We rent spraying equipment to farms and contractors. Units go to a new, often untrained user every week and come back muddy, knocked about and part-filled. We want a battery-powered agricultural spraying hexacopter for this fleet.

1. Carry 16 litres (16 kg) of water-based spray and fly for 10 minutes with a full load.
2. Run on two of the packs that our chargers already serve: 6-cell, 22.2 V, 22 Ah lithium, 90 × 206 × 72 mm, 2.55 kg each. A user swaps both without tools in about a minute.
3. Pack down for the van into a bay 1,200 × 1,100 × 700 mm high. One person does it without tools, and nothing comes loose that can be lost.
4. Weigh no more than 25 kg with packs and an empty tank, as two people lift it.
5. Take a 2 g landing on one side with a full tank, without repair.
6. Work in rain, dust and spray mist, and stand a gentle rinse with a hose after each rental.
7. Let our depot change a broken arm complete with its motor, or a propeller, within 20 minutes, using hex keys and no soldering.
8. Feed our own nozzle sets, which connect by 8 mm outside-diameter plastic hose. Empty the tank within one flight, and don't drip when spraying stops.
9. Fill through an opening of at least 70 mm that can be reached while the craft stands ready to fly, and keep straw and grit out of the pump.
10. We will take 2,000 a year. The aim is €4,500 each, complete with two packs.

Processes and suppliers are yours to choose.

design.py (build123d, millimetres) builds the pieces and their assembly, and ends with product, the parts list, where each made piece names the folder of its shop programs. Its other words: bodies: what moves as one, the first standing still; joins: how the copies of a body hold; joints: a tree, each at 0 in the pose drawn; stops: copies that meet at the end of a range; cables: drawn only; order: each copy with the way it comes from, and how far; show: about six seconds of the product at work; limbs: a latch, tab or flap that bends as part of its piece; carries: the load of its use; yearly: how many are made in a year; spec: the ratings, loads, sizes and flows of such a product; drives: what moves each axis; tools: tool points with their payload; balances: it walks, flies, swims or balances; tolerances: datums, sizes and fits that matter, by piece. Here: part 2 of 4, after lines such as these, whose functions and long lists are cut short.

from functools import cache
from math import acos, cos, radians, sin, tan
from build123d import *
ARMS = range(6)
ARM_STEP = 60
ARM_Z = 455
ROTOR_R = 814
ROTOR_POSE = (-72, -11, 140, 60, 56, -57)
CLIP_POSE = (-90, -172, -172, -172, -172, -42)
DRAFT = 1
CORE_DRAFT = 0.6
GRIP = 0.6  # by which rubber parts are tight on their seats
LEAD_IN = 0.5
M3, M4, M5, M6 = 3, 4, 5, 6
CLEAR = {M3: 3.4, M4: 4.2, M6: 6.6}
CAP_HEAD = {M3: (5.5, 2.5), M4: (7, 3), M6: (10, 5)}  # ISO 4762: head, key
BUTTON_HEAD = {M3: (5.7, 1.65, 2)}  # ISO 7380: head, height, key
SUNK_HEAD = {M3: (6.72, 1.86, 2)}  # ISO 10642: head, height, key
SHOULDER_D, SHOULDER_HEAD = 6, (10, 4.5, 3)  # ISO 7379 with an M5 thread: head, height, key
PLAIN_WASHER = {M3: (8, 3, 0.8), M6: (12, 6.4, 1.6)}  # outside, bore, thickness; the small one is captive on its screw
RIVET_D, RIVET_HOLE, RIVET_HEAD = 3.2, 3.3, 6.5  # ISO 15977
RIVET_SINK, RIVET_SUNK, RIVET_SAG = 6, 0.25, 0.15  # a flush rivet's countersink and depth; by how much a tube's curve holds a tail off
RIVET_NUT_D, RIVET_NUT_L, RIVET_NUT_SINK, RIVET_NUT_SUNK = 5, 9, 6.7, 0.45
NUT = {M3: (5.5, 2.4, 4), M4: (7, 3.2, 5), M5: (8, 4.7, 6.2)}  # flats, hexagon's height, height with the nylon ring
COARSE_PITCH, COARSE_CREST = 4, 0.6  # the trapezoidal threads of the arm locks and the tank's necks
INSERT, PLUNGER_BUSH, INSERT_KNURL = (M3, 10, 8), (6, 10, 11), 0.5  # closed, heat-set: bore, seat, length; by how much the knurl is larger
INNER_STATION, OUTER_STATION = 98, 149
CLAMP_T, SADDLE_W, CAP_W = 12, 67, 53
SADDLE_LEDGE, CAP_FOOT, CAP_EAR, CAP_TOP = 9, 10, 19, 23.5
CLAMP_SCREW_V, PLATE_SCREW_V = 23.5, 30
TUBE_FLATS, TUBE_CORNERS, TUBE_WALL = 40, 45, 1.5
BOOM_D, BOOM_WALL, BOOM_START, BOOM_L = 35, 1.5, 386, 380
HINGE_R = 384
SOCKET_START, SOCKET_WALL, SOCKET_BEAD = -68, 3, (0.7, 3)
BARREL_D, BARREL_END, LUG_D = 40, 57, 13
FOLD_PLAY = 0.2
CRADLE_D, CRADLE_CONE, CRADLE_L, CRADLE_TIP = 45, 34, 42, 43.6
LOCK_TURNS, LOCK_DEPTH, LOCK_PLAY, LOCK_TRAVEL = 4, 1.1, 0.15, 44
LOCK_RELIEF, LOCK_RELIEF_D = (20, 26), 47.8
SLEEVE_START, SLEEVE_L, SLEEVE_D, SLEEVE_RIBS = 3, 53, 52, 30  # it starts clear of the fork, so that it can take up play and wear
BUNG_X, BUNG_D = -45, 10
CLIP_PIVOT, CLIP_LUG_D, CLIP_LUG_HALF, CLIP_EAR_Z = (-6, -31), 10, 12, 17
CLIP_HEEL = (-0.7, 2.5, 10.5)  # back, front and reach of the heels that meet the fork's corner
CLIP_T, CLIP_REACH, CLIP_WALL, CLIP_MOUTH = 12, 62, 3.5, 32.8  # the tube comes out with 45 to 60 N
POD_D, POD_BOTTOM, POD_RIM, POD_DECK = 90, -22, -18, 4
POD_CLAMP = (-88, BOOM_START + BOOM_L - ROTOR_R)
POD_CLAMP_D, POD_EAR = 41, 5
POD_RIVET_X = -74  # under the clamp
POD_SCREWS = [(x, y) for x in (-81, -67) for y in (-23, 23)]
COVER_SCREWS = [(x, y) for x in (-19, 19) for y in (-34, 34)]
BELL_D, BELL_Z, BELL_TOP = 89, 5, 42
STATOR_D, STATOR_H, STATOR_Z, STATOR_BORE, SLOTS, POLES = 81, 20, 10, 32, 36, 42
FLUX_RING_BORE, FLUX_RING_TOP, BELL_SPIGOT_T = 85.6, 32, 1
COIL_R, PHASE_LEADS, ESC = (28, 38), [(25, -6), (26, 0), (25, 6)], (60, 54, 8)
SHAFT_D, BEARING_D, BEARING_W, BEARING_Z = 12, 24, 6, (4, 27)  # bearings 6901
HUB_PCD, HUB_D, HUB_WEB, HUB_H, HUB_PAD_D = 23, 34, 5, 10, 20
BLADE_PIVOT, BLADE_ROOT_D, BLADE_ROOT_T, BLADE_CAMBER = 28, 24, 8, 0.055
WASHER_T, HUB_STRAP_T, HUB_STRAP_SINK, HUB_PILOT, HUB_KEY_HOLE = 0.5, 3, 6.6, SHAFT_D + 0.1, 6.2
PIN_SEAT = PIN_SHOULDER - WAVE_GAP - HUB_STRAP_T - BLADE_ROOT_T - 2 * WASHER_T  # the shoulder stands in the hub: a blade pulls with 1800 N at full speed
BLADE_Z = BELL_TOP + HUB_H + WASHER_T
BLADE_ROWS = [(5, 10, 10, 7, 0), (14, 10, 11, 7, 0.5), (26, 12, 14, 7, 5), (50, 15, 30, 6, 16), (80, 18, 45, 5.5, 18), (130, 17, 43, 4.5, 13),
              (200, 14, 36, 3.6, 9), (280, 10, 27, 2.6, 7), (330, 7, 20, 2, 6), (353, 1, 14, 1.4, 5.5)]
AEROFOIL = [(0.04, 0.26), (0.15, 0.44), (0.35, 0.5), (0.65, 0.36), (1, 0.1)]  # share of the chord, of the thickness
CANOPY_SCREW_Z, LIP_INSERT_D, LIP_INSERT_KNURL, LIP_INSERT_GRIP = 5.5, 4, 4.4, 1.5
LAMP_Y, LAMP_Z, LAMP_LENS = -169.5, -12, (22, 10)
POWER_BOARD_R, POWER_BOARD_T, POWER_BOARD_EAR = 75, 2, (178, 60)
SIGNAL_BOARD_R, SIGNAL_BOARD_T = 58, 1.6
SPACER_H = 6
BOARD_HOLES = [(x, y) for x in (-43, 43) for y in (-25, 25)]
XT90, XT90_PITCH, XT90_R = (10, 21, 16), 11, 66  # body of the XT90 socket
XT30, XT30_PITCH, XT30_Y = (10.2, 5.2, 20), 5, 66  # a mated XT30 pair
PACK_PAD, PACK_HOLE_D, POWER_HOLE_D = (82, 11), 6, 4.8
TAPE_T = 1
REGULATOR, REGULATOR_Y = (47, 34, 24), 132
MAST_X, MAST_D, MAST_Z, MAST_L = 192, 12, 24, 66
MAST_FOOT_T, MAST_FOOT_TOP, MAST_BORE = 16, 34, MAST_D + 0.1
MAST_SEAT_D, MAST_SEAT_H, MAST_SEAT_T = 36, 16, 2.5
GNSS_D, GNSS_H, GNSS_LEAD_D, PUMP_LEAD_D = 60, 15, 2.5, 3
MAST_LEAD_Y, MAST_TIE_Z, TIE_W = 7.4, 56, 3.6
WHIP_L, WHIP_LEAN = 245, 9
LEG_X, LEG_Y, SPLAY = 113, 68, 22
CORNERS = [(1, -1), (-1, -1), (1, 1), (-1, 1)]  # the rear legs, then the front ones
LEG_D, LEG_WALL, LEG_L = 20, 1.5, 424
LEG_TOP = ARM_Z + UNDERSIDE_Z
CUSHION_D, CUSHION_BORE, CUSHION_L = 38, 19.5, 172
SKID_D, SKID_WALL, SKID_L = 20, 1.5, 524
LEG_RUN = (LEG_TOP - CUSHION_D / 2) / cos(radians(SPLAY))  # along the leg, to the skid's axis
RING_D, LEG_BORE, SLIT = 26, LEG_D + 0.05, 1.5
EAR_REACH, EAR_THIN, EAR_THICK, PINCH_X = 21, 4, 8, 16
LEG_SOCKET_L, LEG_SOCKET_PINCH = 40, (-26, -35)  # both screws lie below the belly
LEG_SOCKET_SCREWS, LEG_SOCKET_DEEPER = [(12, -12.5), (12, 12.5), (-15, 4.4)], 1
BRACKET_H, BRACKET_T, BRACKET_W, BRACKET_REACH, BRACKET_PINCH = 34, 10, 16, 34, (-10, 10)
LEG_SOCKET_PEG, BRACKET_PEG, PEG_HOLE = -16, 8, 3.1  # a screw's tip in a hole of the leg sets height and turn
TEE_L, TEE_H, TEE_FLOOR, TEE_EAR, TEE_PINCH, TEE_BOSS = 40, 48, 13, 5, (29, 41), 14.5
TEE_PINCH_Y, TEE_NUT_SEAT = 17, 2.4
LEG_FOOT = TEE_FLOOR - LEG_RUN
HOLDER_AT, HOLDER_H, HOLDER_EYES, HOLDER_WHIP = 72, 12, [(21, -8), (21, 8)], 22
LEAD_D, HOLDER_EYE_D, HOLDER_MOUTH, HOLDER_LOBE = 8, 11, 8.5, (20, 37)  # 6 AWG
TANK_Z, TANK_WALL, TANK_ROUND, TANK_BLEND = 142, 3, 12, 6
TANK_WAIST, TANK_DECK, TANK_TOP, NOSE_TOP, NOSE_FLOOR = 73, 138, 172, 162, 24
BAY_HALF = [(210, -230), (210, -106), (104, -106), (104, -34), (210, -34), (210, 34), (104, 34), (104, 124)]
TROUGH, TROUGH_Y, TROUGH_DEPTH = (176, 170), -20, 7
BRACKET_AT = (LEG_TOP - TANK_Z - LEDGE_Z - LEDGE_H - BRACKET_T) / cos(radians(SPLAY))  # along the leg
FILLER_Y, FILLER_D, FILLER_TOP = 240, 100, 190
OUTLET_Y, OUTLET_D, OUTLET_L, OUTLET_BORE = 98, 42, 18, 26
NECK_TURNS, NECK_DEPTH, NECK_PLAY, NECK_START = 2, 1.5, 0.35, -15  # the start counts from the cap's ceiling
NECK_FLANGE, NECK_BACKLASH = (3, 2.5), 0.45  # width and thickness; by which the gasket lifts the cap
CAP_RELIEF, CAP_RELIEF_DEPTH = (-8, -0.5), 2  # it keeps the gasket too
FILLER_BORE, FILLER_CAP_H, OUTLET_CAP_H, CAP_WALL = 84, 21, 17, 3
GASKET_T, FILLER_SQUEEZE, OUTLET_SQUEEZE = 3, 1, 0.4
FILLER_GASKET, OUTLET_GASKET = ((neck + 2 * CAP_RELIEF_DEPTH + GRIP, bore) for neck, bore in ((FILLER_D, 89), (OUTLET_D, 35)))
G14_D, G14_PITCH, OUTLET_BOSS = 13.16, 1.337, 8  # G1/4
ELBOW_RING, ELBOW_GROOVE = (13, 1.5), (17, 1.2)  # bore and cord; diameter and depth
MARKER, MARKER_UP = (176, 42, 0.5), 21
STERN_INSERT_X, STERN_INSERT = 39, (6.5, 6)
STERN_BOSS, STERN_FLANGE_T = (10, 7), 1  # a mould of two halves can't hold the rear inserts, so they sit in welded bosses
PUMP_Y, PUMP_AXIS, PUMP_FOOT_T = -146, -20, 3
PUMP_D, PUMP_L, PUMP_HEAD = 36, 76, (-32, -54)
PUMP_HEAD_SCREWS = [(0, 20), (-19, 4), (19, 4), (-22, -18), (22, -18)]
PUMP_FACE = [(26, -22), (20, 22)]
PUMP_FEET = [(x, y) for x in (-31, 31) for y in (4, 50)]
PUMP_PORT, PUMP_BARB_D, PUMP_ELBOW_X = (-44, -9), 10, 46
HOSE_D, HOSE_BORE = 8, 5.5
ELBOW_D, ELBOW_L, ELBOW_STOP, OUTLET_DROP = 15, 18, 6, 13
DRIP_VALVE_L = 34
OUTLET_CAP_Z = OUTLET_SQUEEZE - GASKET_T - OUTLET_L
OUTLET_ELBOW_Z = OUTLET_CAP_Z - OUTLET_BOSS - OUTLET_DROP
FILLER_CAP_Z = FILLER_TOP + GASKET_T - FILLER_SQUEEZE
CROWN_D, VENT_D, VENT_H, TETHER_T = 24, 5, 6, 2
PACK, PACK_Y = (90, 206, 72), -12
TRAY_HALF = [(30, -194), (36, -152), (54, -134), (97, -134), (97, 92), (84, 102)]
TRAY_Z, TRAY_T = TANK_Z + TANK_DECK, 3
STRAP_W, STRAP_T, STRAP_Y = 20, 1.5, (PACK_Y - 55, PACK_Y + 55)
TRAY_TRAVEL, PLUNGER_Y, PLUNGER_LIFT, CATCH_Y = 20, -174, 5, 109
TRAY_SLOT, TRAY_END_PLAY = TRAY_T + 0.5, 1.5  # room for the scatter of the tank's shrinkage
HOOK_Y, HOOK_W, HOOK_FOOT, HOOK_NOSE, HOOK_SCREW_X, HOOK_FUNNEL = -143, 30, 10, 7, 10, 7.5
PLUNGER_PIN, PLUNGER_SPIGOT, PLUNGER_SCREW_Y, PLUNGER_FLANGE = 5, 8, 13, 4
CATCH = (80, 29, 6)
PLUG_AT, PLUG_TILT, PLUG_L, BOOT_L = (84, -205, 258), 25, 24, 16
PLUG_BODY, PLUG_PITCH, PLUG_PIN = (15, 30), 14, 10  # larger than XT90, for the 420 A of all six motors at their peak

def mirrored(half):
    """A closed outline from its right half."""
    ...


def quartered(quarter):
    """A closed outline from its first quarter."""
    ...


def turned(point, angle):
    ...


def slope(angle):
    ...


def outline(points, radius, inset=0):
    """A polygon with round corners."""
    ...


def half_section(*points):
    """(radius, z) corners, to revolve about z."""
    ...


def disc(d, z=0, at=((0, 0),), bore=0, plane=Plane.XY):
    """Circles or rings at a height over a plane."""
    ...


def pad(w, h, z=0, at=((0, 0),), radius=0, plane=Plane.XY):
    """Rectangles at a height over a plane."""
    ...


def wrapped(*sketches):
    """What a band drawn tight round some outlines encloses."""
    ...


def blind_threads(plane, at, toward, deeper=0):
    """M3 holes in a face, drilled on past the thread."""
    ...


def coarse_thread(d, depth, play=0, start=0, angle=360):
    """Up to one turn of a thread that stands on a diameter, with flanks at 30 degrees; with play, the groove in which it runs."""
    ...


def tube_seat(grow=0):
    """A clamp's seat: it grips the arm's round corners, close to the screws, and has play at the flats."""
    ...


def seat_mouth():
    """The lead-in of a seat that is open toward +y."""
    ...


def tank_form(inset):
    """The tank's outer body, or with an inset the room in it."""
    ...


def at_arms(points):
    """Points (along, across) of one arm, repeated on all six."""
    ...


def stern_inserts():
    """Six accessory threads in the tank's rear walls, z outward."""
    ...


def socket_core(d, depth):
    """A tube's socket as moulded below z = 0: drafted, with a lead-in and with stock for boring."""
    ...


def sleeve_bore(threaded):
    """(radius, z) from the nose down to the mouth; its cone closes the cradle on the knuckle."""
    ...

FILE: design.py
def make_lock_sleeve(threaded=True):
    r, nose, grip = SLEEVE_D / 2, (BARREL_D + FOLD_PLAY) / 2, CRADLE_CONE - 1
    with BuildPart() as sleeve:
        revolve(half_section((r, 0), (r - 0.5, grip + 2), (nose + 3, SLEEVE_L - 1), (nose + 2, SLEEVE_L), *sleeve_bore(threaded)))
        if threaded:
            extrude(disc(LOCK_RELIEF_D, LOCK_RELIEF[0]), LOCK_RELIEF[1] - LOCK_RELIEF[0], mode=Mode.SUBTRACT)
            for turn in range(-1, LOCK_TURNS + 2):
                add(Pos(0, 0, COARSE_PITCH * turn) * Rot(0, 0, -90) * coarse_thread(CRADLE_D, LOCK_DEPTH, LOCK_PLAY), mode=Mode.SUBTRACT)
        with BuildSketch():
            with PolarLocations(r - 0.2, SLEEVE_RIBS):
                Circle(1.3)
        extrude(amount=grip, taper=CORE_DRAFT)
    return sleeve.part


def make_arm_clip(drilled=True):
    jaw, mouth = BOOM_D / 2 + FOLD_PLAY, CLIP_MOUTH / 2
    with BuildPart() as clip:
        with BuildSketch(Plane.XZ):
            with BuildLine():
                Polyline((7, 0), (7, CLIP_LUG_HALF), (-CLIP_T / 2, CLIP_LUG_HALF), (-CLIP_T / 2, CLIP_EAR_Z), (6, CLIP_EAR_Z), (7, 22), (16, 22))
                ThreePointArc((16, 22), (32, 16), (CLIP_REACH - 12, 18))
                ThreePointArc((CLIP_REACH - 12, 18), (CLIP_REACH, jaw + CLIP_WALL), (CLIP_REACH + 15, jaw + CLIP_WALL))
                Polyline((CLIP_REACH + 15, jaw + CLIP_WALL), (CLIP_REACH + 15, jaw + 2), (CLIP_REACH + 7, mouth), (CLIP_REACH, mouth), (CLIP_REACH, 0), (7, 0))
            make_face()
            mirror(about=Plane.XZ)
            with Locations((CLIP_REACH, 0)):
                Circle(jaw, mode=Mode.SUBTRACT)
        extrude(amount=CLIP_T / 2, both=True, taper=CORE_DRAFT)
        extrude(pad(100, CLIP_T, 0, [(50 - CLIP_T / 2 + 0.3, 0)], CLIP_T / 2 - 0.1), 30, both=True, mode=Mode.INTERSECT)  # round ears
        back, front, reach = CLIP_HEEL
        heels = [((back + front) / 2, side * (CLIP_LUG_HALF + CLIP_EAR_Z) / 2) for side in (-1, 1)]
        extrude([-heel for heel in pad(front - back, CLIP_EAR_Z - CLIP_LUG_HALF - 0.6, 0, heels, 0.5, Plane.XZ).faces()], reach, taper=CORE_DRAFT)
        cells = [(x, z) for x in (13, 21.5, 30, 38.5) for z in (-10.5, -3.5, 3.5, 10.5)] + [(12, -17.2), (12, 17.2)]
        for side in (Plane.XZ, Plane.XZ.reverse()):
            for pockets in (pad(6.5, 5, -CLIP_T / 2, cells, 1, side), *(disc(d, -CLIP_T / 2, [(x, -z), (x, z)], plane=side) for d, x, z in ((3.5, 19.3, 16), (2.8, 44.5, 13)))):
                extrude(pockets, CLIP_T / 2 - 1.5, taper=2, mode=Mode.SUBTRACT)
        if drilled:
            extrude(disc(CLEAR[M4]), CLIP_EAR_Z + 1, both=True, mode=Mode.SUBTRACT)
    return clip.part


def make_bung():
    with BuildPart() as bung:
        extrude(disc(BUNG_D + 4), 1.5, taper=30)
        extrude(disc(BUNG_D), -SOCKET_WALL - TUBE_WALL)
        extrude(-disc(BUNG_D + 1.5, -SOCKET_WALL - TUBE_WALL).face(), 2, taper=30)  # the bead catches behind the tube's wall
    return bung.part


def make_ring(d, bore, height):
    with BuildPart() as ring:
        extrude(disc(d, bore=bore), height)
    return ring.part


def make_round_tube(d, wall, length):
    with BuildPart() as tube:
        extrude(disc(d, bore=d - 2 * wall), length)
    return tube.part


# ================================================================ Rotor pod and propeller
def pod_clamp(start, length, ears):
    """The pod's socket for a 35 mm tube, with its four ears."""
    with BuildPart() as clamp:
        extrude(disc(POD_CLAMP_D, POD_CLAMP[0], plane=Plane.YZ), length)
        extrude(pad(9, 12, start, [(x, y * 0.92) for x, y in POD_SCREWS], 4), ears)
    return clamp.part


def make_pod_mount():
    post_top = BEARING_Z[1] + BEARING_W
    with BuildPart() as mount:
        add(pod_clamp(0, 50, -8))
        split(bisect_by=Plane.XY, keep=Keep.BOTTOM)
        extrude(disc(POD_D, POD_RIM), POD_BOTTOM - POD_RIM, mode=Mode.SUBTRACT)
        extrude(disc(POD_D, POD_RIM), POD_DECK - POD_RIM)
        extrude(disc(POD_D - 5, POD_RIM), POD_DECK - POD_RIM - 3, mode=Mode.SUBTRACT)
        extrude(disc(8, POD_RIM, COVER_SCREWS), POD_DECK - POD_RIM)
        extrude(disc(M3, POD_RIM, COVER_SCREWS), 8, mode=Mode.SUBTRACT)
        extrude(disc(STATOR_BORE, POD_DECK), post_top - POD_DECK)
        extrude(disc(STATOR_BORE + 5, POD_DECK), STATOR_Z - POD_DECK)
        extrude(disc(BEARING_D - 3), post_top, mode=Mode.SUBTRACT)
        extrude(disc(BEARING_D), BEARING_Z[0] + BEARING_W, mode=Mode.SUBTRACT)
        extrude(disc(BEARING_D, BEARING_Z[1]), BEARING_W, mode=Mode.SUBTRACT)
        extrude(disc(BOOM_D, POD_CLAMP[0], plane=Plane.YZ), POD_CLAMP[1] - POD_CLAMP[0], mode=Mode.SUBTRACT)
        extrude(pad(22, 12, POD_CLAMP[1], [(0, -6.5)], 5, Plane.YZ), 12, mode=Mode.SUBTRACT)  # way for the leads
        extrude(disc(4, 0, PHASE_LEADS), POD_DECK, mode=Mode.SUBTRACT)
        extrude(disc(M3, 0, POD_SCREWS), -8, mode=Mode.SUBTRACT)
        extrude(disc(RIVET_HOLE, 0, [(POD_RIVET_X, 0)]), -POD_CLAMP_D, mode=Mode.SUBTRACT)
    return mount.part


def make_pod_clamp_cap():
    with BuildPart() as cap:
        add(pod_clamp(0, POD_CLAMP[1] - POD_CLAMP[0] + 2, POD_EAR))
        split(bisect_by=Plane.XY.offset(0.6), keep=Keep.TOP)
        extrude(disc(BOOM_D, POD_CLAMP[0], plane=Plane.YZ), POD_CLAMP[1] - POD_CLAMP[0], mode=Mode.SUBTRACT)
        extrude(pad(22, 7, 0, [(-70, -7), (-70, 7)], 3), POD_CLAMP_D, mode=Mode.SUBTRACT)
        extrude(disc(CLEAR[M3], 0, POD_SCREWS), POD_EAR, mode=Mode.SUBTRACT)
    return cap.part


def make_pod_cover():
    with BuildPart() as cover:
        extrude(disc(POD_D, POD_BOTTOM), POD_RIM - POD_BOTTOM)
        chamfer(cover.edges().group_by(Axis.Z)[0], 3)
        extrude(pad(48, 3, POD_BOTTOM, [(4, y) for y in range(-25, 26, 5)], 1), 2.5, mode=Mode.SUBTRACT)  # cooling fins
        extrude(disc(CLEAR[M3], POD_BOTTOM, COVER_SCREWS), POD_RIM - POD_BOTTOM, mode=Mode.SUBTRACT)
        extrude(disc(6.5, POD_BOTTOM, COVER_SCREWS), 2, mode=Mode.SUBTRACT)
    return cover.part


def make_pod_lamp():
    with BuildPart() as lamp:
        extrude(-pad(20, 28, POD_BOTTOM, [(-35, 0)], 6).face(), 9, taper=15)
        fillet(lamp.edges().group_by(Axis.Z)[0], 2.5)
    return lamp.part


def make_motor_controller():
    with BuildPart() as esc:
        extrude(pad(*ESC[:2], POD_RIM, radius=6), ESC[2])
        extrude(pad(8, 22, POD_RIM, [(4 - ESC[0] / 2, 0)], 1), 15)  # where the leads are potted in
        extrude(disc(10, -18, [(y, POD_RIM + ESC[2] + 4) for y in (-19, 19)], plane=Plane.YZ), 26)  # capacitors
    return esc.part


def make_stator():
    with BuildPart() as stator:
        with BuildSketch(Plane.XY.offset(STATOR_Z)):
            Circle(COIL_R[0])
            with PolarLocations(STATOR_D / 2 - 0.2, SLOTS):
                Rectangle(14, 2.2, align=(Align.MAX, Align.CENTER))
                Rectangle(1.2, 5.4, align=(Align.MAX, Align.CENTER))
            Circle(STATOR_BORE / 2, mode=Mode.SUBTRACT)
        extrude(amount=STATOR_H)
    return stator.part


def make_winding():
    middle, length = sum(COIL_R) / 2 + 0.2, COIL_R[1] - COIL_R[0]
    with BuildPart() as winding:
        with Locations((0, 0, STATOR_Z + STATOR_H / 2)), PolarLocations(middle, SLOTS):
            Box(length, 4.5, STATOR_H + 5)
            Box(length, 2.2, STATOR_H, mode=Mode.SUBTRACT)
        extrude(disc(2 * COIL_R[0] + 4, STATOR_Z - 3, bore=44), 2)
        extrude(disc(3, STATOR_Z - 2, PHASE_LEADS), POD_RIM + ESC[2] - STATOR_Z + 2)
    return winding.part


def make_flux_ring():
    """The rotor's steel wall, which closes the flux from each magnet to the next."""
    with BuildPart() as ring:
        extrude(disc(BELL_D, BELL_Z, bore=FLUX_RING_BORE), FLUX_RING_TOP - BELL_Z)
    return ring.part


def make_magnet_ring():  # the magnets are drawn as one with their bed of glue
    with BuildPart() as ring:
        with BuildSketch(Plane.XY.offset(STATOR_Z)):
            Circle(FLUX_RING_BORE / 2)
            Circle(BELL_D / 2 - 2, mode=Mode.SUBTRACT)
            with PolarLocations(STATOR_D / 2 + 0.3, POLES):
                Rectangle(1.9, 5, align=(Align.MIN, Align.CENTER))
        extrude(amount=STATOR_H)
    return ring.part


def hub_screw_points():
    return [turned((HUB_PCD / 2, 0), a) for a in range(45, 360, 90)]


def make_motor_bell():
    r, seat = BELL_D / 2, BEARING_Z[1] + BEARING_W
    spigot, inside, foot = FLUX_RING_BORE / 2, FLUX_RING_BORE / 2 - BELL_SPIGOT_T, STATOR_Z + STATOR_H
    with BuildPart() as bell:
        revolve(half_section((SHAFT_D / 2, seat), (7.5, seat), (7.5, seat + 1), (16, seat + 1), (20, BELL_TOP - 3), (inside, BELL_TOP - 6), (inside, foot), (spigot, foot),
                             (spigot, FLUX_RING_TOP), (r, FLUX_RING_TOP), (r, BELL_TOP - 5), (r - 2, BELL_TOP - 3), (20, BELL_TOP), (SHAFT_D / 2, BELL_TOP)))
        with Locations((0, 0, seat + 1)), PolarLocations(r, 9):  # vents
            Box(8, 20, 2.5, mode=Mode.SUBTRACT)
        extrude(disc(M3, BELL_TOP, hub_screw_points()), -7.5, mode=Mode.SUBTRACT)
    return bell.part


def make_motor_shaft():
    with BuildPart() as shaft:
        extrude(disc(SHAFT_D, BEARING_Z[0], bore=5), BELL_TOP + 3 - BEARING_Z[0])
        chamfer(shaft.edges().group_by(Axis.Z)[-1], 0.5)
        extrude(disc(SHAFT_D + 3, BEARING_Z[0]), -2)  # retainer against lift
    return shaft.part


def hub_outline(waist):
    """A lozenge round the shaft and the two blade pivots."""
    lean = acos((waist - HUB_PAD_D) / 2 / BLADE_PIVOT)
    with BuildSketch() as plan:
        Circle(waist / 2)
        with GridLocations(2 * BLADE_PIVOT, 0, 2, 1):
            Circle(HUB_PAD_D / 2)
        Polygon(*quartered([(BLADE_PIVOT + HUB_PAD_D / 2 * cos(lean), HUB_PAD_D / 2 * sin(lean)), (waist / 2 * cos(lean), waist / 2 * sin(lean))]), align=None)
    return plan.sketch


def make_propeller_hub():
    with BuildPart() as hub:
        extrude(hub_outline(HUB_D), HUB_H)
        extrude(pad(HUB_D, 2 * HUB_D, HUB_WEB), HUB_H, mode=Mode.SUBTRACT)
        extrude(disc(HUB_PILOT), HUB_H, mode=Mode.SUBTRACT)  # centres on the motor's shaft
        chamfer(hub.edges(Select.LAST).filter_by(GeomType.CIRCLE).sort_by(Axis.Z)[0], 0.3)
        extrude(disc(CLEAR[M3], 0, hub_screw_points()), HUB_H, mode=Mode.SUBTRACT)
        with Locations((-BLADE_PIVOT, 0, HUB_H), (BLADE_PIVOT, 0, HUB_H)):
            CounterBoreHole(M5 / 2, SHOULDER_D / 2, PIN_SEAT)
    return hub.part


def make_hub_strap():
    """Its reamed holes tie the two pivots together, so that each is borne at both ends. The hub screws drop through it."""
    with BuildPart() as strap:
        extrude(hub_outline(HUB_D), HUB_STRAP_T)
        with Locations((-BLADE_PIVOT, 0, HUB_STRAP_T), (BLADE_PIVOT, 0, HUB_STRAP_T)):
            CounterSinkHole(SHOULDER_D / 2, HUB_STRAP_SINK / 2, counter_sink_angle=90)
        extrude(disc(HUB_KEY_HOLE, 0, [(0, 0), *hub_screw_points()]), HUB_STRAP_T, mode=Mode.SUBTRACT)
    return strap.part


def make_blade(hand):
    """hand 1 turns anticlockwise, seen from above."""
    with BuildPart() as blade:
        for x, ahead, behind, thick, pitch in BLADE_ROWS:
            chord = ahead + behind
            camber = BLADE_CAMBER * chord * min(x / 80, 1) ** 2
            with BuildSketch(Plane.YZ.offset(x).rotated((hand * pitch, 0, 0))):
                with BuildLine():
                    top = [(hand * (ahead - chord * s), camber * 4 * s * (1 - s) + thick * t) for s, t in AEROFOIL]
                    under = [(hand * (ahead - chord * s), camber * 4 * s * (1 - s) - thick * t) for s, t in AEROFOIL]
                    Spline(*top[::-1], (hand * ahead, 0), *under)
                    Line(under[-1], top[-1])
                make_face()
        loft()
        Cylinder(BLADE_ROOT_D / 2, BLADE_ROOT_T)
        Hole(SHOULDER_D / 2 + 0.05)
    return blade.part


# ================================================================ Landing gear
def pinch_ring(cut, *lobes):
    """A ring for a 20 mm leg, with its ears toward -x; once cut, it is reamed and slit."""
    with BuildSketch() as ring:
        Circle(RING_D / 2)
        add([pad(EAR_REACH, EAR_THIN + EAR_THICK, 0, [(-EAR_REACH / 2, (EAR_THICK - EAR_THIN) / 2)], 1), *lobes])
        Circle(LEG_BORE / 2 if cut else LEG_D / 2 - 0.5, mode=Mode.SUBTRACT)
        if cut:
            Rectangle(EAR_REACH, SLIT, align=(Align.MAX, Align.CENTER), mode=Mode.SUBTRACT)
    return ring.sketch


def pinch_holes(heights):
    """Clear through the thin ear, tapped M3 in the thick one."""
    with BuildPart() as holes:
        extrude(disc(CLEAR[M3], 0, [(-PINCH_X, z) for z in heights], plane=Plane.XZ), EAR_THIN)
        extrude(disc(M3, 0, [(-PINCH_X, z) for z in heights], plane=Plane.XZ), -EAR_THICK)
    return holes.part


def make_leg():
    """The holes for socket and bracket are drilled in one jig; z = 0 is its foot."""
    with BuildPart() as leg:
        extrude(disc(LEG_D, bore=LEG_D - 2 * LEG_WALL), LEG_L)
        chamfer(leg.edges().filter_by(GeomType.CIRCLE).group_by(SortBy.RADIUS)[-1], LEAD_IN)
        pegs = [(0, z - LEG_FOOT) for z in (LEG_SOCKET_PEG, BRACKET_PEG - BRACKET_AT)]
        extrude(disc(PEG_HOLE, 0, pegs, plane=Plane.XZ), LEG_D, both=True, mode=Mode.SUBTRACT)
    return leg.part


def leg_socket_section(cut=True):
    return pinch_ring(cut, disc(11, 0, [(9, -12.5), (9, 12.5)]))


def make_leg_socket():
    level = Plane.XY.rotated((0, SPLAY, 0))
    with BuildPart() as socket:
        extrude(Plane.XY.offset(-LEG_SOCKET_L) * leg_socket_section(), 2 * LEG_SOCKET_L)
        split(bisect_by=level, keep=Keep.BOTTOM)
        add(blind_threads(level, LEG_SOCKET_SCREWS, -1, LEG_SOCKET_DEEPER), mode=Mode.SUBTRACT)
        extrude(disc(M3, 0, [(0, LEG_SOCKET_PEG)], plane=Plane.XZ), RING_D, mode=Mode.SUBTRACT)
        add(pinch_holes(LEG_SOCKET_PINCH), mode=Mode.SUBTRACT)
        extrude(disc(LEG_BORE + 2 * LEAD_IN, -LEG_SOCKET_L), 2 * LEAD_IN, taper=45, mode=Mode.SUBTRACT)
    return socket.part


def tank_bracket_section(cut=True):
    reach = BRACKET_REACH + 6
    return pinch_ring(cut, pad(reach, BRACKET_W, 0, [(reach / 2, 0)], 5))


def make_tank_bracket():
    """Its tongue, along +x, lies level on the tank's ledge, which hangs from it."""
    level = Plane.XY.rotated((0, -SPLAY, 0))
    with BuildPart() as bracket:
        extrude(tank_bracket_section(), 2 * BRACKET_H, both=True)
        split(bisect_by=level.offset(-BRACKET_T), keep=Keep.TOP)
        split(bisect_by=level.offset(BRACKET_H - BRACKET_T), keep=Keep.BOTTOM)
        extrude(Plane.XZ * bracket_relief(), BRACKET_W, both=True, mode=Mode.SUBTRACT)
        extrude(disc(M6, 1, [(BRACKET_REACH, 0)], plane=level), -BRACKET_T - 2, mode=Mode.SUBTRACT)
        add(pinch_holes(BRACKET_PINCH), mode=Mode.SUBTRACT)
        extrude(disc(M3, 0, [(0, BRACKET_PEG)], plane=Plane.XZ), RING_D, mode=Mode.SUBTRACT)
    return bracket.part


def bracket_relief():
    """What is milled away above the tongue, seen from the side."""
    near, far = RING_D / 2, BRACKET_REACH + 25
    return outline([(near, near * slope(SPLAY)), (far, far * slope(SPLAY)), (far, 70), (near, 70)], 5.5)


def tee_cores():
    """The skid's seat from either end and the leg's socket with its slit, as moulded."""
    ends = [Pos(0, side * TEE_L / 2, 0) * Rot(-90 * side, 0, 0) * socket_core(LEG_D, TEE_L / 2) for side in (1, -1)]
    with BuildPart() as socket:
        add(Pos(0, 0, TEE_H) * socket_core(LEG_D, TEE_H - TEE_FLOOR))
        extrude(-pad(SLIT + 0.6, 20, TEE_H, [(0, 15)]).face(), 28, taper=CORE_DRAFT)
    return [*ends, socket.part]


def make_skid_tee(drilled=True):
    with BuildPart() as tee:
        extrude(disc(RING_D, plane=Plane.XZ), TEE_L / 2, both=True)
        extrude(disc(RING_D - 0.4), TEE_H)
        extrude(pad(14, 24, 0, [(TEE_PINCH_Y - 2, sum(TEE_PINCH) / 2)], 4, Plane.YZ), TEE_EAR, both=True, taper=2)
        extrude(disc(9, plane=Plane.YZ), TEE_BOSS, taper=2)
        screws = [(TEE_PINCH_Y, z) for z in TEE_PINCH]
        extrude(disc(CLEAR[M3], 0, screws, plane=Plane.YZ), TEE_EAR, both=True, mode=Mode.SUBTRACT)
        for y, z in screws:
            extrude(Plane.YZ * Pos(y, z) * hexagon(NUT[M3][0] + 0.1, -TEE_EAR), TEE_EAR - TEE_NUT_SEAT, mode=Mode.SUBTRACT)
        add(tee_cores(), mode=Mode.SUBTRACT)
        for side in (-1, 1):  # cores out the crotch
            extrude(Rot(0, 0, 90 * side) * pad(12, 2.6, -RING_D / 2, [(0, 9.8)], 1, Plane.XZ), 5, taper=2, mode=Mode.SUBTRACT)
        extrude(disc(CLEAR[M3], plane=Plane.YZ), TEE_BOSS, mode=Mode.SUBTRACT)
        if drilled:
            extrude(disc(LEG_BORE, plane=Plane.XZ), TEE_L, both=True, mode=Mode.SUBTRACT)
            extrude(disc(LEG_BORE, TEE_FLOOR), TEE_H, mode=Mode.SUBTRACT)
    return tee.part


def make_skid():
    with BuildPart() as skid:
        extrude(disc(SKID_D, bore=SKID_D - 2 * SKID_WALL, plane=Plane.XZ), SKID_L / 2, both=True)
        with Locations(Plane.YZ.offset(SKID_D / 2)), GridLocations(2 * LEG_Y, 0, 2, 1):
            CounterSinkHole(RIVET_NUT_D / 2, RIVET_NUT_SINK / 2, SKID_D / 2, 90)
    return skid.part


def make_cushion():
    return make_round_tube(CUSHION_D, (CUSHION_D - CUSHION_BORE) / 2, CUSHION_L)


def make_skid_cap():
    with BuildPart() as cap:
        extrude(disc(CUSHION_D - 1), 7)
        fillet(cap.edges().group_by(Axis.Z)[-1], 5)
        r = SKID_D / 2 - SKID_WALL
        revolve(half_section((0, 0), (0, -12), (r - 0.7, -12), (r + GRIP, -10), (r + GRIP, 0)))
        with BuildSketch():  # flutes leave twelve ribs to grip the tube
            with PolarLocations(r + 1.5, 12):
                Circle(1.6)
        extrude(amount=-12, mode=Mode.SUBTRACT)
        extrude(disc(10, -12), 11, taper=3, mode=Mode.SUBTRACT)
    return cap.part


def lead_holder_section(cut=True):
    """The eyes are open: a lead is laid in from the side, and its bush is pushed along it into the eye."""
    with BuildSketch() as section:
        add(pinch_ring(cut, pad(*HOLDER_LOBE, 0, [(HOLDER_EYES[0][0] - 3.5, 0)], 5), pad(11, HOLDER_WHIP, 0, [(0, -HOLDER_WHIP / 2)], 1),
                       pad(HOLDER_LOBE[0], HOLDER_LOBE[1] / 2, 0, [(HOLDER_LOBE[0] / 2, -HOLDER_LOBE[1] / 4)])))
        with Locations(*HOLDER_EYES):
            Circle(HOLDER_EYE_D / 2, mode=Mode.SUBTRACT)
            Rectangle(HOLDER_EYE_D, HOLDER_MOUTH, align=(Align.MIN, Align.CENTER), mode=Mode.SUBTRACT)
    return section.sketch


def make_lead_holder():
    with BuildPart() as holder:
        extrude(lead_holder_section(), HOLDER_H / 2, both=True)
        extrude(disc(M6, plane=Plane.XZ), HOLDER_WHIP, mode=Mode.SUBTRACT)
        add(pinch_holes([0]), mode=Mode.SUBTRACT)
    return holder.part


def make_lead_bush():
    """As fitted: the lead has widened its bore, and is gripped."""
    with BuildPart() as bush:
        extrude(disc(HOLDER_EYE_D + 2, bore=LEAD_D), HOLDER_H / 2 + 1.5, both=True)
        extrude(disc(HOLDER_EYE_D + 3, bore=HOLDER_EYE_D), HOLDER_H / 2, both=True, mode=Mode.SUBTRACT)
    return bush.part


# ================================================================ Tank and pump
def make_tank():
    with BuildPart() as tank:
        add(tank_form(0))
        add(tank_form(TANK_WALL), mode=Mode.SUBTRACT)
        mouths = [disc(FILLER_D, NOSE_TOP, [(0, FILLER_Y)]), disc(OUTLET_D, 0, [(0, OUTLET_Y)])]
        mouths += [place * disc(STERN_BOSS[0]) for place in stern_inserts()]
        extrude([mouth.face() for mouth in mouths], TANK_WALL + 1, both=True, mode=Mode.SUBTRACT)
    return tank.part


def neck_core(d, height, bore):
    """The room in a neck: drafted up to the rim's underside, and open through the rim."""
    with BuildPart() as core:
        extrude(disc(d - 2 * NECK_FLANGE[1], -TANK_WALL), height, taper=DRAFT)
        fillet(core.edges().group_by(Axis.Z)[-1], 1)
        extrude(disc(bore), height)
    return core.part


def tank_neck(d, height, bore, ceiling):  # a tank mould of two halves can't draw a thread, so the necks are moulded apart and spin-welded on
    """z = 0 is the tank's outside; ceiling is where its cap's lies."""
    with BuildPart() as neck:
        extrude(disc(d, -TANK_WALL), height + TANK_WALL)
        chamfer(neck.edges().filter_by(GeomType.CIRCLE), LEAD_IN)
        extrude(disc(d + 2 * NECK_FLANGE[0]), NECK_FLANGE[1])
        extrude(disc(d + 2 * NECK_FLANGE[0], NECK_FLANGE[1]), 0.7, taper=80)
        add([Pos(0, 0, ceiling + NECK_START + COARSE_PITCH * turn) * coarse_thread(d, NECK_DEPTH) for turn in range(NECK_TURNS)])
        add(neck_core(d, height, bore), mode=Mode.SUBTRACT)
    return neck.part


def make_filler_neck():
    return tank_neck(FILLER_D, FILLER_TOP - NOSE_TOP, FILLER_BORE, FILLER_CAP_Z - NOSE_TOP)


def make_outlet_neck():
    return tank_neck(OUTLET_D, OUTLET_L, OUTLET_BORE, -OUTLET_CAP_Z)


def screw_cap(neck, height, grips, threaded):  # the thread is turned, with a relief
    """z = 0 is its ceiling. The gasket pushes it back until its thread's flank bears."""
    with BuildPart() as cap:
        extrude(disc(neck + 2 * CAP_WALL + 2.4, -height), height + CAP_WALL, taper=DRAFT)
        fillet(cap.edges().group_by(Axis.Z)[-1], 2.5)
        with BuildSketch(Plane.XY.offset(-height)):
            with PolarLocations(neck / 2 + CAP_WALL, grips):
                RectangleRounded(3.6, neck / 8, 1.2)
        extrude(amount=height, taper=DRAFT)
        extrude(disc(neck + 0.2, -height), height, taper=CORE_DRAFT, mode=Mode.SUBTRACT)
        if threaded:
            extrude(disc(neck + 2 * NECK_PLAY, -height), height + CAP_RELIEF[0], mode=Mode.SUBTRACT)
            extrude(disc(neck + 2 * CAP_RELIEF_DEPTH, CAP_RELIEF[0]), CAP_RELIEF[1] - CAP_RELIEF[0], mode=Mode.SUBTRACT)
            for turn in range(-4, NECK_TURNS):
                add(Pos(0, 0, NECK_START + NECK_BACKLASH + COARSE_PITCH * turn) * coarse_thread(neck, NECK_DEPTH, NECK_PLAY, 90), mode=Mode.SUBTRACT)
    return cap.part


def make_filler_cap(threaded=True):
    with BuildPart() as cap:
        add(screw_cap(FILLER_D, FILLER_CAP_H, 12, threaded))
        with BuildSketch(Plane.XY.offset(CAP_WALL)):
            with PolarLocations(28, 3, 30):
                SlotOverall(36, 2.5)
        extrude(amount=1.5, taper=5)
        r = FILLER_D / 2 - 4
        revolve(half_section((r - 2, CAP_WALL), (r + 2, CAP_WALL), (r + 0.8, CAP_WALL + 2), (r - 1.5, CAP_WALL + 2)))  # a bead rings the three fields
        extrude(disc(CROWN_D, CAP_WALL), VENT_H, taper=15)
        extrude(disc(CROWN_D - 5), VENT_H, taper=15, mode=Mode.SUBTRACT)
        extrude(disc(VENT_D), 20, mode=Mode.SUBTRACT)
    return cap.part


def make_vent_valve():
    """A breather valve in the cap's crown; the tether swivels under its head."""
    with BuildPart() as valve:
        revolve(half_section((0.8, -CAP_WALL - 2), (VENT_D / 2 - 0.5, -CAP_WALL - 2), (VENT_D / 2 + 0.5, -CAP_WALL), (VENT_D / 2, -CAP_WALL),
                             (VENT_D / 2, 0), (4, 0), (4, TETHER_T + 0.3), (7, TETHER_T + 0.3), (6, TETHER_T + 2.5), (0.8, TETHER_T + 2.5)))
    return valve.part


def make_outlet_cap(threaded=True):
    with BuildPart() as cap:
        add(screw_cap(OUTLET_D, OUTLET_CAP_H, 8, threaded))
        extrude(disc(19.5), OUTLET_BOSS, taper=2)
        extrude(disc(11.4), OUTLET_BOSS, taper=DRAFT, mode=Mode.SUBTRACT)
        if threaded:
            extrude(disc(G14_D), OUTLET_BOSS, mode=Mode.SUBTRACT)  # G1/4 for the elbow
    return cap.part


def make_filler_gasket():
    return make_ring(*FILLER_GASKET, GASKET_T)


def make_outlet_gasket():
    return make_ring(*OUTLET_GASKET, GASKET_T)


def make_strainer():  # its mesh is left off
    r = FILLER_BORE / 2 - 0.5
    with BuildPart() as strainer:
        revolve(half_section((0, -40), (r - 10, -40), (r, 0), (r + 2.5, 0), (r + 2.5, 1), (r - 1, 1), (r - 11, -39), (0, -39)))
        with Locations((0, 0, -40)), GridLocations(8, 8, 5, 5):
            Box(6, 6, 4, mode=Mode.SUBTRACT)
    return strainer.part


def make_tail_marker():
    with BuildPart() as marker:
        extrude(pad(*MARKER[:2], radius=1), MARKER[2])
    return marker.part

def make_pump_motor():
    axis = [(0, PUMP_AXIS)]
    with BuildPart() as motor:
        extrude(disc(PUMP_D, 0, axis, plane=Plane.XZ), -PUMP_L)
        fillet(motor.edges().group_by(Axis.Y)[-1], 4)
        loft([pad(PUMP_D + 4, PUMP_D, 0, axis, 12, Plane.XZ), pad(PUMP_D + 8, 20, -PUMP_HEAD[0], [(0, -12)], 6, Plane.XZ)])
        extrude(pad(72, 10, 0, [(0, y) for x, y in PUMP_FEET[:2]], 4), -PUMP_FOOT_T)
        extrude(disc(CLEAR[M3], 0, PUMP_FEET), -PUMP_FOOT_T, mode=Mode.SUBTRACT)
        extrude(disc(22, 0, axis, plane=Plane.XZ), 10, mode=Mode.SUBTRACT)  # crank chamber
        extrude(disc(15, 0, [(0, -12)], plane=Plane.XZ), -PUMP_HEAD[0], mode=Mode.SUBTRACT)
        extrude(disc(5.1, 4, axis, plane=Plane.XZ), -60, mode=Mode.SUBTRACT)
        extrude(disc(25, -15, axis, plane=Plane.XZ), -35, mode=Mode.SUBTRACT)
    return motor.part


def make_pump_rotor():
    with BuildPart() as rotor:
        extrude(disc(5, 2, plane=Plane.XZ), -57)
        extrude(disc(24, -15.1, plane=Plane.XZ), -34.8)
        extrude(disc(16, 2, [(1, 0)], plane=Plane.XZ), 7)  # eccentric with its ball bearing
    return rotor.part


def make_pump_head():
    back = -PUMP_HEAD[1]
    with BuildPart() as head:
        extrude(Plane.XZ.offset(-PUMP_HEAD[0]) * outline(mirrored(PUMP_FACE), 9), PUMP_HEAD[0] - PUMP_HEAD[1])
        extrude(Plane.XZ.offset(back) * outline(mirrored(PUMP_FACE), 9, 3), -2, mode=Mode.SUBTRACT)
        extrude(pad(32, 15, back - 2, [(0, -10)], 7, Plane.XZ), 3)  # valve chambers
        extrude(pad(11, 26, back - 2, [(-9, 3), (9, 3)], 5, Plane.XZ), 2.5)
        extrude(disc(12, back - 2, [(-8.5, 10)], plane=Plane.XZ), 3)  # the round boss marks the inlet
        extrude(disc(8, -PUMP_HEAD[0], PUMP_HEAD_SCREWS, plane=Plane.XZ), PUMP_HEAD[0] - PUMP_HEAD[1])
        extrude(disc(M3, back, PUMP_HEAD_SCREWS, plane=Plane.XZ), -18, mode=Mode.SUBTRACT)
        r, tip = PUMP_BARB_D / 2, PUMP_ELBOW_X - ELBOW_STOP
        with BuildSketch(Plane((0, *PUMP_PORT))):
            Polygon(*mirrored([(tip, 0), (tip, r - 0.8), (tip - 2.5, r)]), align=None)
        revolve(axis=Axis((0, *PUMP_PORT), (1, 0, 0)))
        extrude(disc(HOSE_BORE, 0, [PUMP_PORT], plane=Plane.YZ), PUMP_ELBOW_X, both=True, mode=Mode.SUBTRACT)
        extrude(disc(14, -PUMP_HEAD[0], [(0, -12)], plane=Plane.XZ), PUMP_HEAD[0] + 9.2)  # diaphragm and its yoke
    return head.part


def make_elbow(threaded):
    """A push-in elbow for 8 mm hose along +y; its other end, along +z, is a socket for the pump's barb or a G1/4 stud."""
    with BuildPart() as elbow:
        extrude(disc(ELBOW_D, -ELBOW_D / 2), ELBOW_D / 2 + (OUTLET_DROP if threaded else ELBOW_L))
        fillet(elbow.edges().group_by(Axis.Z)[0], 4)
        extrude(disc(ELBOW_D - 1, plane=Plane.XZ), -ELBOW_L)
        extrude(disc(ELBOW_D, 1.5 - ELBOW_L, bore=HOSE_D + 2, plane=Plane.XZ), 1.5, mode=Mode.SUBTRACT)  # behind the release ring
        if threaded:
            extrude(hexagon(19, OUTLET_DROP), -5)
            extrude(disc(ELBOW_GROOVE[0], OUTLET_DROP, bore=ELBOW_RING[0]), -ELBOW_GROOVE[1], mode=Mode.SUBTRACT)
            extrude(disc(G14_D, OUTLET_DROP), 8)
        else:
            extrude(disc(PUMP_BARB_D, ELBOW_STOP), ELBOW_L, mode=Mode.SUBTRACT)
        extrude(disc(HOSE_D, -ELBOW_STOP, plane=Plane.XZ), -ELBOW_L, mode=Mode.SUBTRACT)
        extrude(disc(HOSE_BORE + 0.5, -3), 30, mode=Mode.SUBTRACT)
        extrude(disc(HOSE_BORE, plane=Plane.XZ), -ELBOW_L, mode=Mode.SUBTRACT)
    return elbow.part


def make_drip_valve():  # its ball and spring are left off
    """It keeps the tank shut while the pump stands. Its stem plugs into the pump's outlet elbow; its socket, along +y, takes the nozzles' 8 mm hose."""
    with BuildPart() as valve:
        extrude(disc(ELBOW_D - 1, -1, plane=Plane.XZ), 1 - DRIP_VALVE_L)
        chamfer(valve.edges().sort_by(Axis.Y)[0], 2)
        extrude(disc(HOSE_D, -1, plane=Plane.XZ), ELBOW_L - ELBOW_STOP + 1)
        extrude(disc(ELBOW_D, 1.5 - DRIP_VALVE_L, bore=HOSE_D + 2, plane=Plane.XZ), 1.5, mode=Mode.SUBTRACT)
        extrude(disc(HOSE_D, -DRIP_VALVE_L, plane=Plane.XZ), ELBOW_L - ELBOW_STOP, mode=Mode.SUBTRACT)
        extrude(disc(HOSE_BORE, plane=Plane.XZ), DRIP_VALVE_L, both=True, mode=Mode.SUBTRACT)
    return valve.part


def make_suction_hose():
    start = Vector(-PUMP_ELBOW_X, PUMP_Y + PUMP_PORT[0] + ELBOW_STOP, PUMP_PORT[1])
    bend = Vector(-PUMP_ELBOW_X, PUMP_Y + PUMP_L, PUMP_PORT[1])
    mouth = Vector(0, OUTLET_Y - ELBOW_L - 2, OUTLET_ELBOW_Z)
    with BuildPart() as hose:
        with BuildLine() as path:
            Line(start, bend)
            Spline(bend, mouth, tangents=[(0, 1, 0), (0, 1, 0)])
            Line(mouth, (0, OUTLET_Y - ELBOW_STOP, OUTLET_ELBOW_Z))
        sweep(disc(HOSE_D, bore=HOSE_BORE, plane=Plane(start, z_dir=(0, 1, 0))), path.line)
    return hose.part


# ================================================================ Battery tray
def hook_window():
    """Its wide end drops over the hook wherever the tray lies in the bay, and is the stop at which the tray lifts; its flanks steer the tray home."""
    back, front = HOOK_Y - HOOK_FOOT / 2 - 0.2, HOOK_Y + HOOK_FOOT / 2 + TRAY_TRAVEL
    narrow, wide = HOOK_W / 2 + 0.4, HOOK_W / 2 + HOOK_FUNNEL
    return outline(mirrored([(narrow, back), (narrow, back + 2), (wide, back + 12), (wide, front)]), 0.8)


def make_battery_plate(drilled=True):
    with BuildPart() as plate:
        with BuildSketch():
            add(outline(mirrored(TRAY_HALF), 8))
            for side in (-1, 1):
                with Locations((side * 36, TROUGH_Y)), GridLocations(0, 18, 1, 9):
                    SlotOverall(54, 6, -side * 30, mode=Mode.SUBTRACT)
                with Locations([(side * (PACK[0] + STRAP_T / 2), y) for y in STRAP_Y]):
                    SlotOverall(STRAP_W + 6, 3.5, 90, mode=Mode.SUBTRACT)
                with Locations((side * 86.5, TROUGH_Y)), GridLocations(7, 0, 2, 1):
                    SlotOverall(32, 3.5, 90, mode=Mode.SUBTRACT)
            with Locations((0, TROUGH_Y)), GridLocations(76, 64, 3, 3):
                SlotOverall(32, 3.5, 90, mode=Mode.SUBTRACT)
            add(hook_window(), mode=Mode.SUBTRACT)
            with Locations((0, PLUNGER_Y)):
                Circle(PLUNGER_SPIGOT / 2 + 0.15, mode=Mode.SUBTRACT)
        extrude(amount=TRAY_T)
        if drilled:
            with Locations(Pos(0, PLUNGER_Y + PLUNGER_SCREW_Y) * Rot(180, 0, 0)):
                CounterSinkHole(CLEAR[M3] / 2, SUNK_HEAD[M3][0] / 2, counter_sink_angle=90)
    return plate.part


def tray_catch_section():
    """Its heel lies against the bay's front wall, which keeps it from turning on its one screw."""
    (_, width, height), step, heel = CATCH, TRAY_HALF[-1][1] + TRAY_END_PLAY - CATCH_Y, BAY_HALF[-1][1] + 0.4 - CATCH_Y
    nose = heel - width
    return [(step, 0), (heel - TANK_BLEND, 0), (heel, height - 1), (heel, height), (nose, height), (nose, TRAY_SLOT + 1), (nose + 2, TRAY_SLOT), (step, TRAY_SLOT)]


def make_tray_catch():
    with BuildPart() as catch:
        with BuildSketch(Plane.YZ):
            Polygon(*tray_catch_section(), align=None)
        extrude(amount=CATCH[0] / 2, both=True)
        Hole(CLEAR[M3] / 2)
    return catch.part


def tray_hook_section():
    """Its nose points astern like the keeper's, and its front is flush, so that nothing overhangs the tray at its stop."""
    heel, nose, height = HOOK_FOOT / 2, -HOOK_FOOT / 2 - HOOK_NOSE, CATCH[2]
    return [(-heel, 0), (heel, 0), (heel, height - 2), (heel - 1, height), (nose, height), (nose, TRAY_SLOT + 1), (nose + 2, TRAY_SLOT), (-heel, TRAY_SLOT)]


def make_tray_hook():
    with BuildPart() as hook:
        with BuildSketch(Plane.YZ):
            Polygon(*tray_hook_section(), align=None)
        extrude(amount=HOOK_W / 2, both=True)
        with Locations((-HOOK_SCREW_X, 0, CATCH[2]), (HOOK_SCREW_X, 0, CATCH[2])):
            CounterSinkHole(CLEAR[M3] / 2, SUNK_HEAD[M3][0] / 2, counter_sink_angle=90)
    return hook.part


def make_plunger_body():
    with BuildPart() as plunger:
        extrude(wrapped(disc(18), disc(10, 0, [(0, PLUNGER_SCREW_Y)])), PLUNGER_FLANGE)
        extrude(disc(12), 16)
        extrude(disc(PLUNGER_SPIGOT), 0.5 - TRAY_T)
        extrude(disc(PLUNGER_PIN + 0.1), 16, both=True, mode=Mode.SUBTRACT)
        extrude(disc(8.2, 5), 2 + PLUNGER_LIFT, mode=Mode.SUBTRACT)
        extrude(disc(CLEAR[M3], 0, [(0, PLUNGER_SCREW_Y)]), PLUNGER_FLANGE, mode=Mode.SUBTRACT)
    return plunger.part


def make_plunger_pin():
    with BuildPart() as pin:
        extrude(disc(16, 16), 6)
        chamfer(pin.edges().filter_by(GeomType.CIRCLE), 1)
        extrude(disc(PLUNGER_PIN, 16), -16 - TRAY_T - PLUNGER_LIFT + 1)
        chamfer(pin.edges().group_by(Axis.Z)[0], 0.6)
        extrude(disc(8, 5), 2)
    return pin.part


def make_battery():
    with BuildPart() as pack:
        extrude(pad(PACK[0], PACK[2], 0, [(0, PACK[2] / 2)], 6, Plane.XZ), PACK[1] / 2, both=True)
        fillet(pack.faces().filter_by(Axis.Y).edges(), 4)
    return pack.part


def make_battery_strap():
    with BuildPart() as strap:
        with BuildSketch(Plane.XZ) as loop:
            with Locations((0, (PACK[2] - TRAY_T) / 2)):
                Rectangle(2 * (PACK[0] + STRAP_T), PACK[2] + TRAY_T + 2 * STRAP_T)
                Rectangle(2 * PACK[0], PACK[2] + TRAY_T, mode=Mode.SUBTRACT)
            levels = loop.vertices().group_by(Axis.Y)
            for corners, radius in ((levels[0], STRAP_T), (levels[2], 6), (levels[3], 6 + STRAP_T)):
                fillet([v for v in loop.vertices() if abs(v.Y - corners[0].Y) < 0.01 and abs(abs(v.X) - abs(corners[0].X)) < 0.01], radius)
        extrude(amount=STRAP_W / 2, both=True)
    return strap.part


# ================================================================ Electronics
def make_power_board():
    with BuildPart() as board:
        with BuildSketch() as plan:
            RegularPolygon(POWER_BOARD_R, 12, major_radius=False, rotation=15)
            Rectangle(*POWER_BOARD_EAR)
            fillet(plan.vertices(), 2)
            with Locations(*BOARD_HOLES):
                Circle(1.6, mode=Mode.SUBTRACT)
            with Locations(*at_arms([(XT90_R, -XT90_PITCH / 2), (XT90_R, XT90_PITCH / 2)])):
                Circle(POWER_HOLE_D / 2, mode=Mode.SUBTRACT)
            with Locations(*quartered([PACK_PAD])):
                Circle(PACK_HOLE_D / 2, mode=Mode.SUBTRACT)
            with GridLocations(XT30_PITCH, 2 * XT30_Y, 2, 2):
                Circle(0.9, mode=Mode.SUBTRACT)
        extrude(amount=POWER_BOARD_T)
    return board.part


def make_signal_board():
    with BuildPart() as board:
        with BuildSketch() as plan:
            RegularPolygon(SIGNAL_BOARD_R, 12, major_radius=False, rotation=15)
            fillet(plan.vertices(), 2)
            with Locations(*BOARD_HOLES):
                Circle(1.6, mode=Mode.SUBTRACT)
        extrude(amount=SIGNAL_BOARD_T)
    return board.part


def make_case(size, radius=2):
    """A cased module, a plug or a pad of tape."""
    with BuildPart() as case:
        extrude(pad(*size[:2], radius=radius), size[2])
        if size[2] > 2 * TAPE_T:
            chamfer(case.edges().group_by(Axis.Z)[-1], radius / 2)
    return case.part


def make_pump_regulator():
    with BuildPart() as regulator:
        add(make_case(REGULATOR))
        extrude(pad(66, 14, radius=3), 2.5)
        extrude(pad(10, 3.4, 0, [(-30.5, 0), (30.5, 0)], 1.6), 2.5, mode=Mode.SUBTRACT)
    return regulator.part


def make_plug(body, pitch, pin, length, male):
    """One half of a two-pole power connector, keyed by two cut corners at its minus pole, toward -y; z = 0 is where the halves meet."""
    w, h = body[0] / 2, body[1] / 2
    with BuildPart() as plug:
        extrude(outline(mirrored([(w - 3, -h), (w, 3 - h), (w, h)]), 0.5), length if male else -length)
        extrude(disc(pin, 0, [(0, -pitch / 2), (0, pitch / 2)]), -2 * pin, mode=Mode.ADD if male else Mode.SUBTRACT)
    return plug.part


def make_main_plug():
    with BuildPart() as plug:
        add(make_plug(PLUG_BODY, PLUG_PITCH, PLUG_PIN, PLUG_L, True))
        loft([pad(*PLUG_BODY, PLUG_L, radius=5.5), pad(LEAD_D + 3, PLUG_PITCH + LEAD_D + 3, PLUG_L + BOOT_L, radius=5)])  # the boot over its solder cups
    return plug.part


def make_cable_tie(d, held):
    """Round a tube and the section of what it holds there."""
    loop = wrapped(disc(d), held)
    with BuildPart() as tie:
        with BuildSketch():
            add(loop)
            offset(amount=1)
            add(pad(4, 5, 0, [(d / 2 + 2, 0)], 0.5))
            add(loop, mode=Mode.SUBTRACT)
        extrude(amount=TIE_W / 2, both=True)
    return tie.part


def make_status_lamp():
    with BuildPart() as lamp:
        extrude(pad(*LAMP_LENS, radius=4), 6)
        fillet(lamp.edges().group_by(Axis.Z)[-1], 1)
        extrude(pad(LAMP_LENS[0] + 4, LAMP_LENS[1] + 8, radius=2), -7)
    return lamp.part


def make_mast_foot():
    w = CAP_W / 2 + 1
    with BuildPart() as foot:
        with BuildSketch():
            add(outline(mirrored([(w, -SADDLE_LEDGE), (w, 12), (11, 26), (10, MAST_FOOT_TOP)]), 1))
            add([tube_seat(), Rot(0, 0, 180) * seat_mouth()], mode=Mode.SUBTRACT)
        extrude(amount=MAST_FOOT_T / 2, both=True)
        add(blind_threads(Plane.XZ.offset(SADDLE_LEDGE), [(-CLAMP_SCREW_V, 0), (CLAMP_SCREW_V, 0)], -1), mode=Mode.SUBTRACT)
        extrude(disc(MAST_BORE, -MAST_Z, plane=Plane.XZ), MAST_Z - MAST_FOOT_TOP, mode=Mode.SUBTRACT)
    return foot.part


def mast_seat_profile():
    neck = MAST_D / 2 + 2
    return [(neck, MAST_SEAT_T - MAST_SEAT_H), (neck, -6), (MAST_SEAT_D / 2, 0), (MAST_SEAT_D / 2, MAST_SEAT_T)]


def make_mast_seat():
    with BuildPart() as seat:
        revolve(half_section((0, MAST_SEAT_T - MAST_SEAT_H), *mast_seat_profile(), (0, MAST_SEAT_T)))
        extrude(disc(MAST_BORE), -MAST_SEAT_H, mode=Mode.SUBTRACT)
    return seat.part


def make_gnss_head():
    with BuildPart() as head:
        extrude(disc(GNSS_D), GNSS_H)
        fillet(head.edges().group_by(Axis.Z)[-1], 8)
        fillet(head.edges().group_by(Axis.Z)[0], 5)
    return head.part


def make_whip_antenna():
    """The stud points to +y; the whip rises from a swivel 7 behind its shoulder."""
    with BuildPart() as whip:
        with Locations((0, -7, -7)):
            Cone(6, 3, WHIP_L + 7, align=(Align.CENTER, Align.CENTER, Align.MIN))
        fillet(whip.edges().filter_by(GeomType.CIRCLE), 2)
        extrude(disc(9, plane=Plane.XZ), 7)
        extrude(disc(M6, plane=Plane.XZ), -8)
    return whip.part


# ================================================================ Standard parts
def hexagon(flats, z=0):
    with BuildSketch(Plane.XY.offset(z)) as section:
        RegularPolygon(flats / 2, 6, major_radius=False)
    return section.sketch


@cache
def make_cap_screw(d, length):
    head, key = CAP_HEAD[d]
    with BuildPart() as screw:
        revolve(half_section((0, -length), (0.38 * d, -length), (d / 2, 0.12 * d - length), (d / 2, 0), (head / 2, 0), (head / 2, 0.9 * d), (0.45 * head, d), (0, d)))
        extrude(hexagon(key, 0.45 * d), d, mode=Mode.SUBTRACT)
    return screw.part


@cache
def make_button_screw(d, length, washer=False):
    head, height, key = BUTTON_HEAD[d]
    with BuildPart() as screw:
        revolve(half_section((0, -length), (0.38 * d, -length), (d / 2, 0.12 * d - length), (d / 2, 0), (head / 2, 0), (head / 2, 0.15 * height),
                             (0.45 * head, 0.4 * height), (0.22 * head, height), (0, height)))
        extrude(hexagon(key, 0.4 * height), d, mode=Mode.SUBTRACT)
        if washer:
            extrude(disc(PLAIN_WASHER[d][0]), -PLAIN_WASHER[d][2])
    return screw.part


def make_shoulder_screw(shoulder, thread_length):
    head, height, key = SHOULDER_HEAD
    with BuildPart() as screw:
        extrude(disc(head), height)
        chamfer(screw.edges().group_by(Axis.Z)[-1], 0.5)
        extrude(disc(SHOULDER_D - 0.03), -shoulder)
        extrude(disc(M5, -shoulder), -thread_length)
        extrude(hexagon(key, 2), height, mode=Mode.SUBTRACT)
    return screw.part


def make_sunk_screw(d, length):
    head, height, key = SUNK_HEAD[d]
    with BuildPart() as screw:
        revolve(half_section((0, -length), (0.38 * d, -length), (d / 2, 0.12 * d - length), (d / 2, -height), (head / 2, 0), (0, 0)))
        extrude(hexagon(key), -0.7 * height, mode=Mode.SUBTRACT)
    return screw.part


def make_blind_rivet(grip, flush=False):
    """As set."""
    r, head, sink = RIVET_D / 2, RIVET_HEAD / 2, RIVET_SINK / 2
    top = [(r, r - sink), (sink - RIVET_SUNK, -RIVET_SUNK), (0.9, -RIVET_SUNK)] if flush else [(r, 0), (head, 0), (head - 0.5, 0.6), (r, 1.1), (0.9, 1.1)]
    with BuildPart() as rivet:
        revolve(half_section((0.9, -grip - 2.5), (r, -grip - 2.5), (r + 0.7, -grip - 1.2), (r + 0.7, -grip), (r, -grip), *top))
    return rivet.part


def make_rivet_nut():
    """As set; z = 0 is the tube's outside, under which its head lies sunk."""
    r, top, end = RIVET_NUT_D / 2, -RIVET_NUT_SUNK, -RIVET_NUT_L
    with BuildPart() as nut:
        revolve(half_section((M3 / 2, end), (r, end), (r, -3.6), (r + 0.7, -3.2), (r + 0.7, -2.2), (r, -1.9), (r, r - RIVET_NUT_SINK / 2), (RIVET_NUT_SINK / 2 + top, top),
                             (CLEAR[M3] / 2, top), (CLEAR[M3] / 2, end + 5), (M3 / 2, end + 5)))
    return nut.part


def make_o_ring(bore, cord):
    with BuildPart() as ring:
        Torus((bore + cord) / 2, cord / 2)
    return ring.part


def make_nut(d, locking=True):
    flats, height, overall = NUT[d]
    with BuildPart() as nut:
        extrude(hexagon(flats), height)
        if locking:
            extrude(disc(0.94 * flats, height), overall - height, taper=15)
        Hole(d / 2)
    return nut.part


def make_spacer():
    with BuildPart() as spacer:
        extrude(hexagon(NUT[M3][0]), SPACER_H)
        Hole(CLEAR[M3] / 2)
    return spacer.part


def make_stern_boss():
    """A closed cup that is spun into its hole until its flange has welded to the tank's wall."""
    with BuildPart() as boss:
        extrude(disc(STERN_BOSS[0] + 3), STERN_FLANGE_T)
        extrude(disc(STERN_BOSS[0]), -STERN_BOSS[1])
        extrude(disc(STERN_INSERT[0], STERN_FLANGE_T), -STERN_INSERT[1], mode=Mode.SUBTRACT)
    return boss.part


def knurl_section(root, crest, z=0):
    with BuildSketch(Plane.XY.offset(z)) as section:
        Polygon(*[turned(((root, crest)[i % 2] / 2, 0), 10 * i) for i in range(36)], align=None)
    return section.sketch


def make_tank_insert(size, d, length, knurled=True):
    """It is pressed hot into its blind seat, whose plastic flows into the knurls and the groove between them."""
    with BuildPart() as insert:
        extrude(disc(d), -length)
        if knurled:
            extrude(knurl_section(d + 0.02, d + INSERT_KNURL, -0.5), 2 - length)
            extrude(disc(2 * d, 0.5 - length / 2, bore=d - 1.5), 0.75, both=True, mode=Mode.SUBTRACT)
        extrude(disc(size), 1 - length, mode=Mode.SUBTRACT)
    return insert.part


def make_lip_insert():
    with BuildPart() as insert:
        extrude(knurl_section(LIP_INSERT_D, LIP_INSERT_KNURL), -LIP_INSERT_GRIP)
        extrude(disc(6, -LIP_INSERT_GRIP), -2)
        Hole(M3 / 2)
    return insert.part


# ================================================================ Places
FLIP = Rot(180, 0, 0)
ALONG = Plane.YZ.location  # lays z along x, and y upward
BODY = Pos(0, 0, ARM_Z)
TANK = Pos(0, 0, TANK_Z)
FILLER = TANK * Pos(0, FILLER_Y, FILLER_CAP_Z)
TRAY = Pos(0, 0, TRAY_Z)
PUMP = TANK * Pos(0, PUMP_Y, 0)
SIDES = (1, -1)
ARM = [BODY * Rot(0, 0, ARM_STEP * k) for k in ARMS]
STATION = [arm * Pos(u, 0, 0) for arm in ARM for u in (INNER_STATION, OUTER_STATION)]
HINGE = [arm * Pos(HINGE_R, 0, 0) for arm in ARM]
CLIP = [HINGE[k] * Pos(CLIP_PIVOT) * Rot(0, 0, CLIP_POSE[k]) for k in ARMS]
POD = [arm * Pos(ROTOR_R, 0, 0) for arm in ARM]
ROTOR = [POD[k] * Rot(0, 0, ROTOR_POSE[k] - ARM_STEP * k) for k in ARMS]
BLADE = [rotor * Rot(0, 0, turn) * Pos(BLADE_PIVOT, 0, BLADE_Z) for rotor in ROTOR for turn in (0, 180)]
MAST = [ARM[k] * Pos(MAST_X, 0, 0) for k in (0, 3)]
LEG = [Pos(x * LEG_X, y * LEG_Y, LEG_TOP) * Rot(0, 0, 90 - 90 * x) * Rot(0, -SPLAY, 0) for x, y in CORNERS]
BRACKET = [leg * Pos(0, 0, -BRACKET_AT) * Rot(0, 0, 180) for leg in LEG]
TEE = [leg * Pos(0, 0, -LEG_RUN) for leg in LEG]
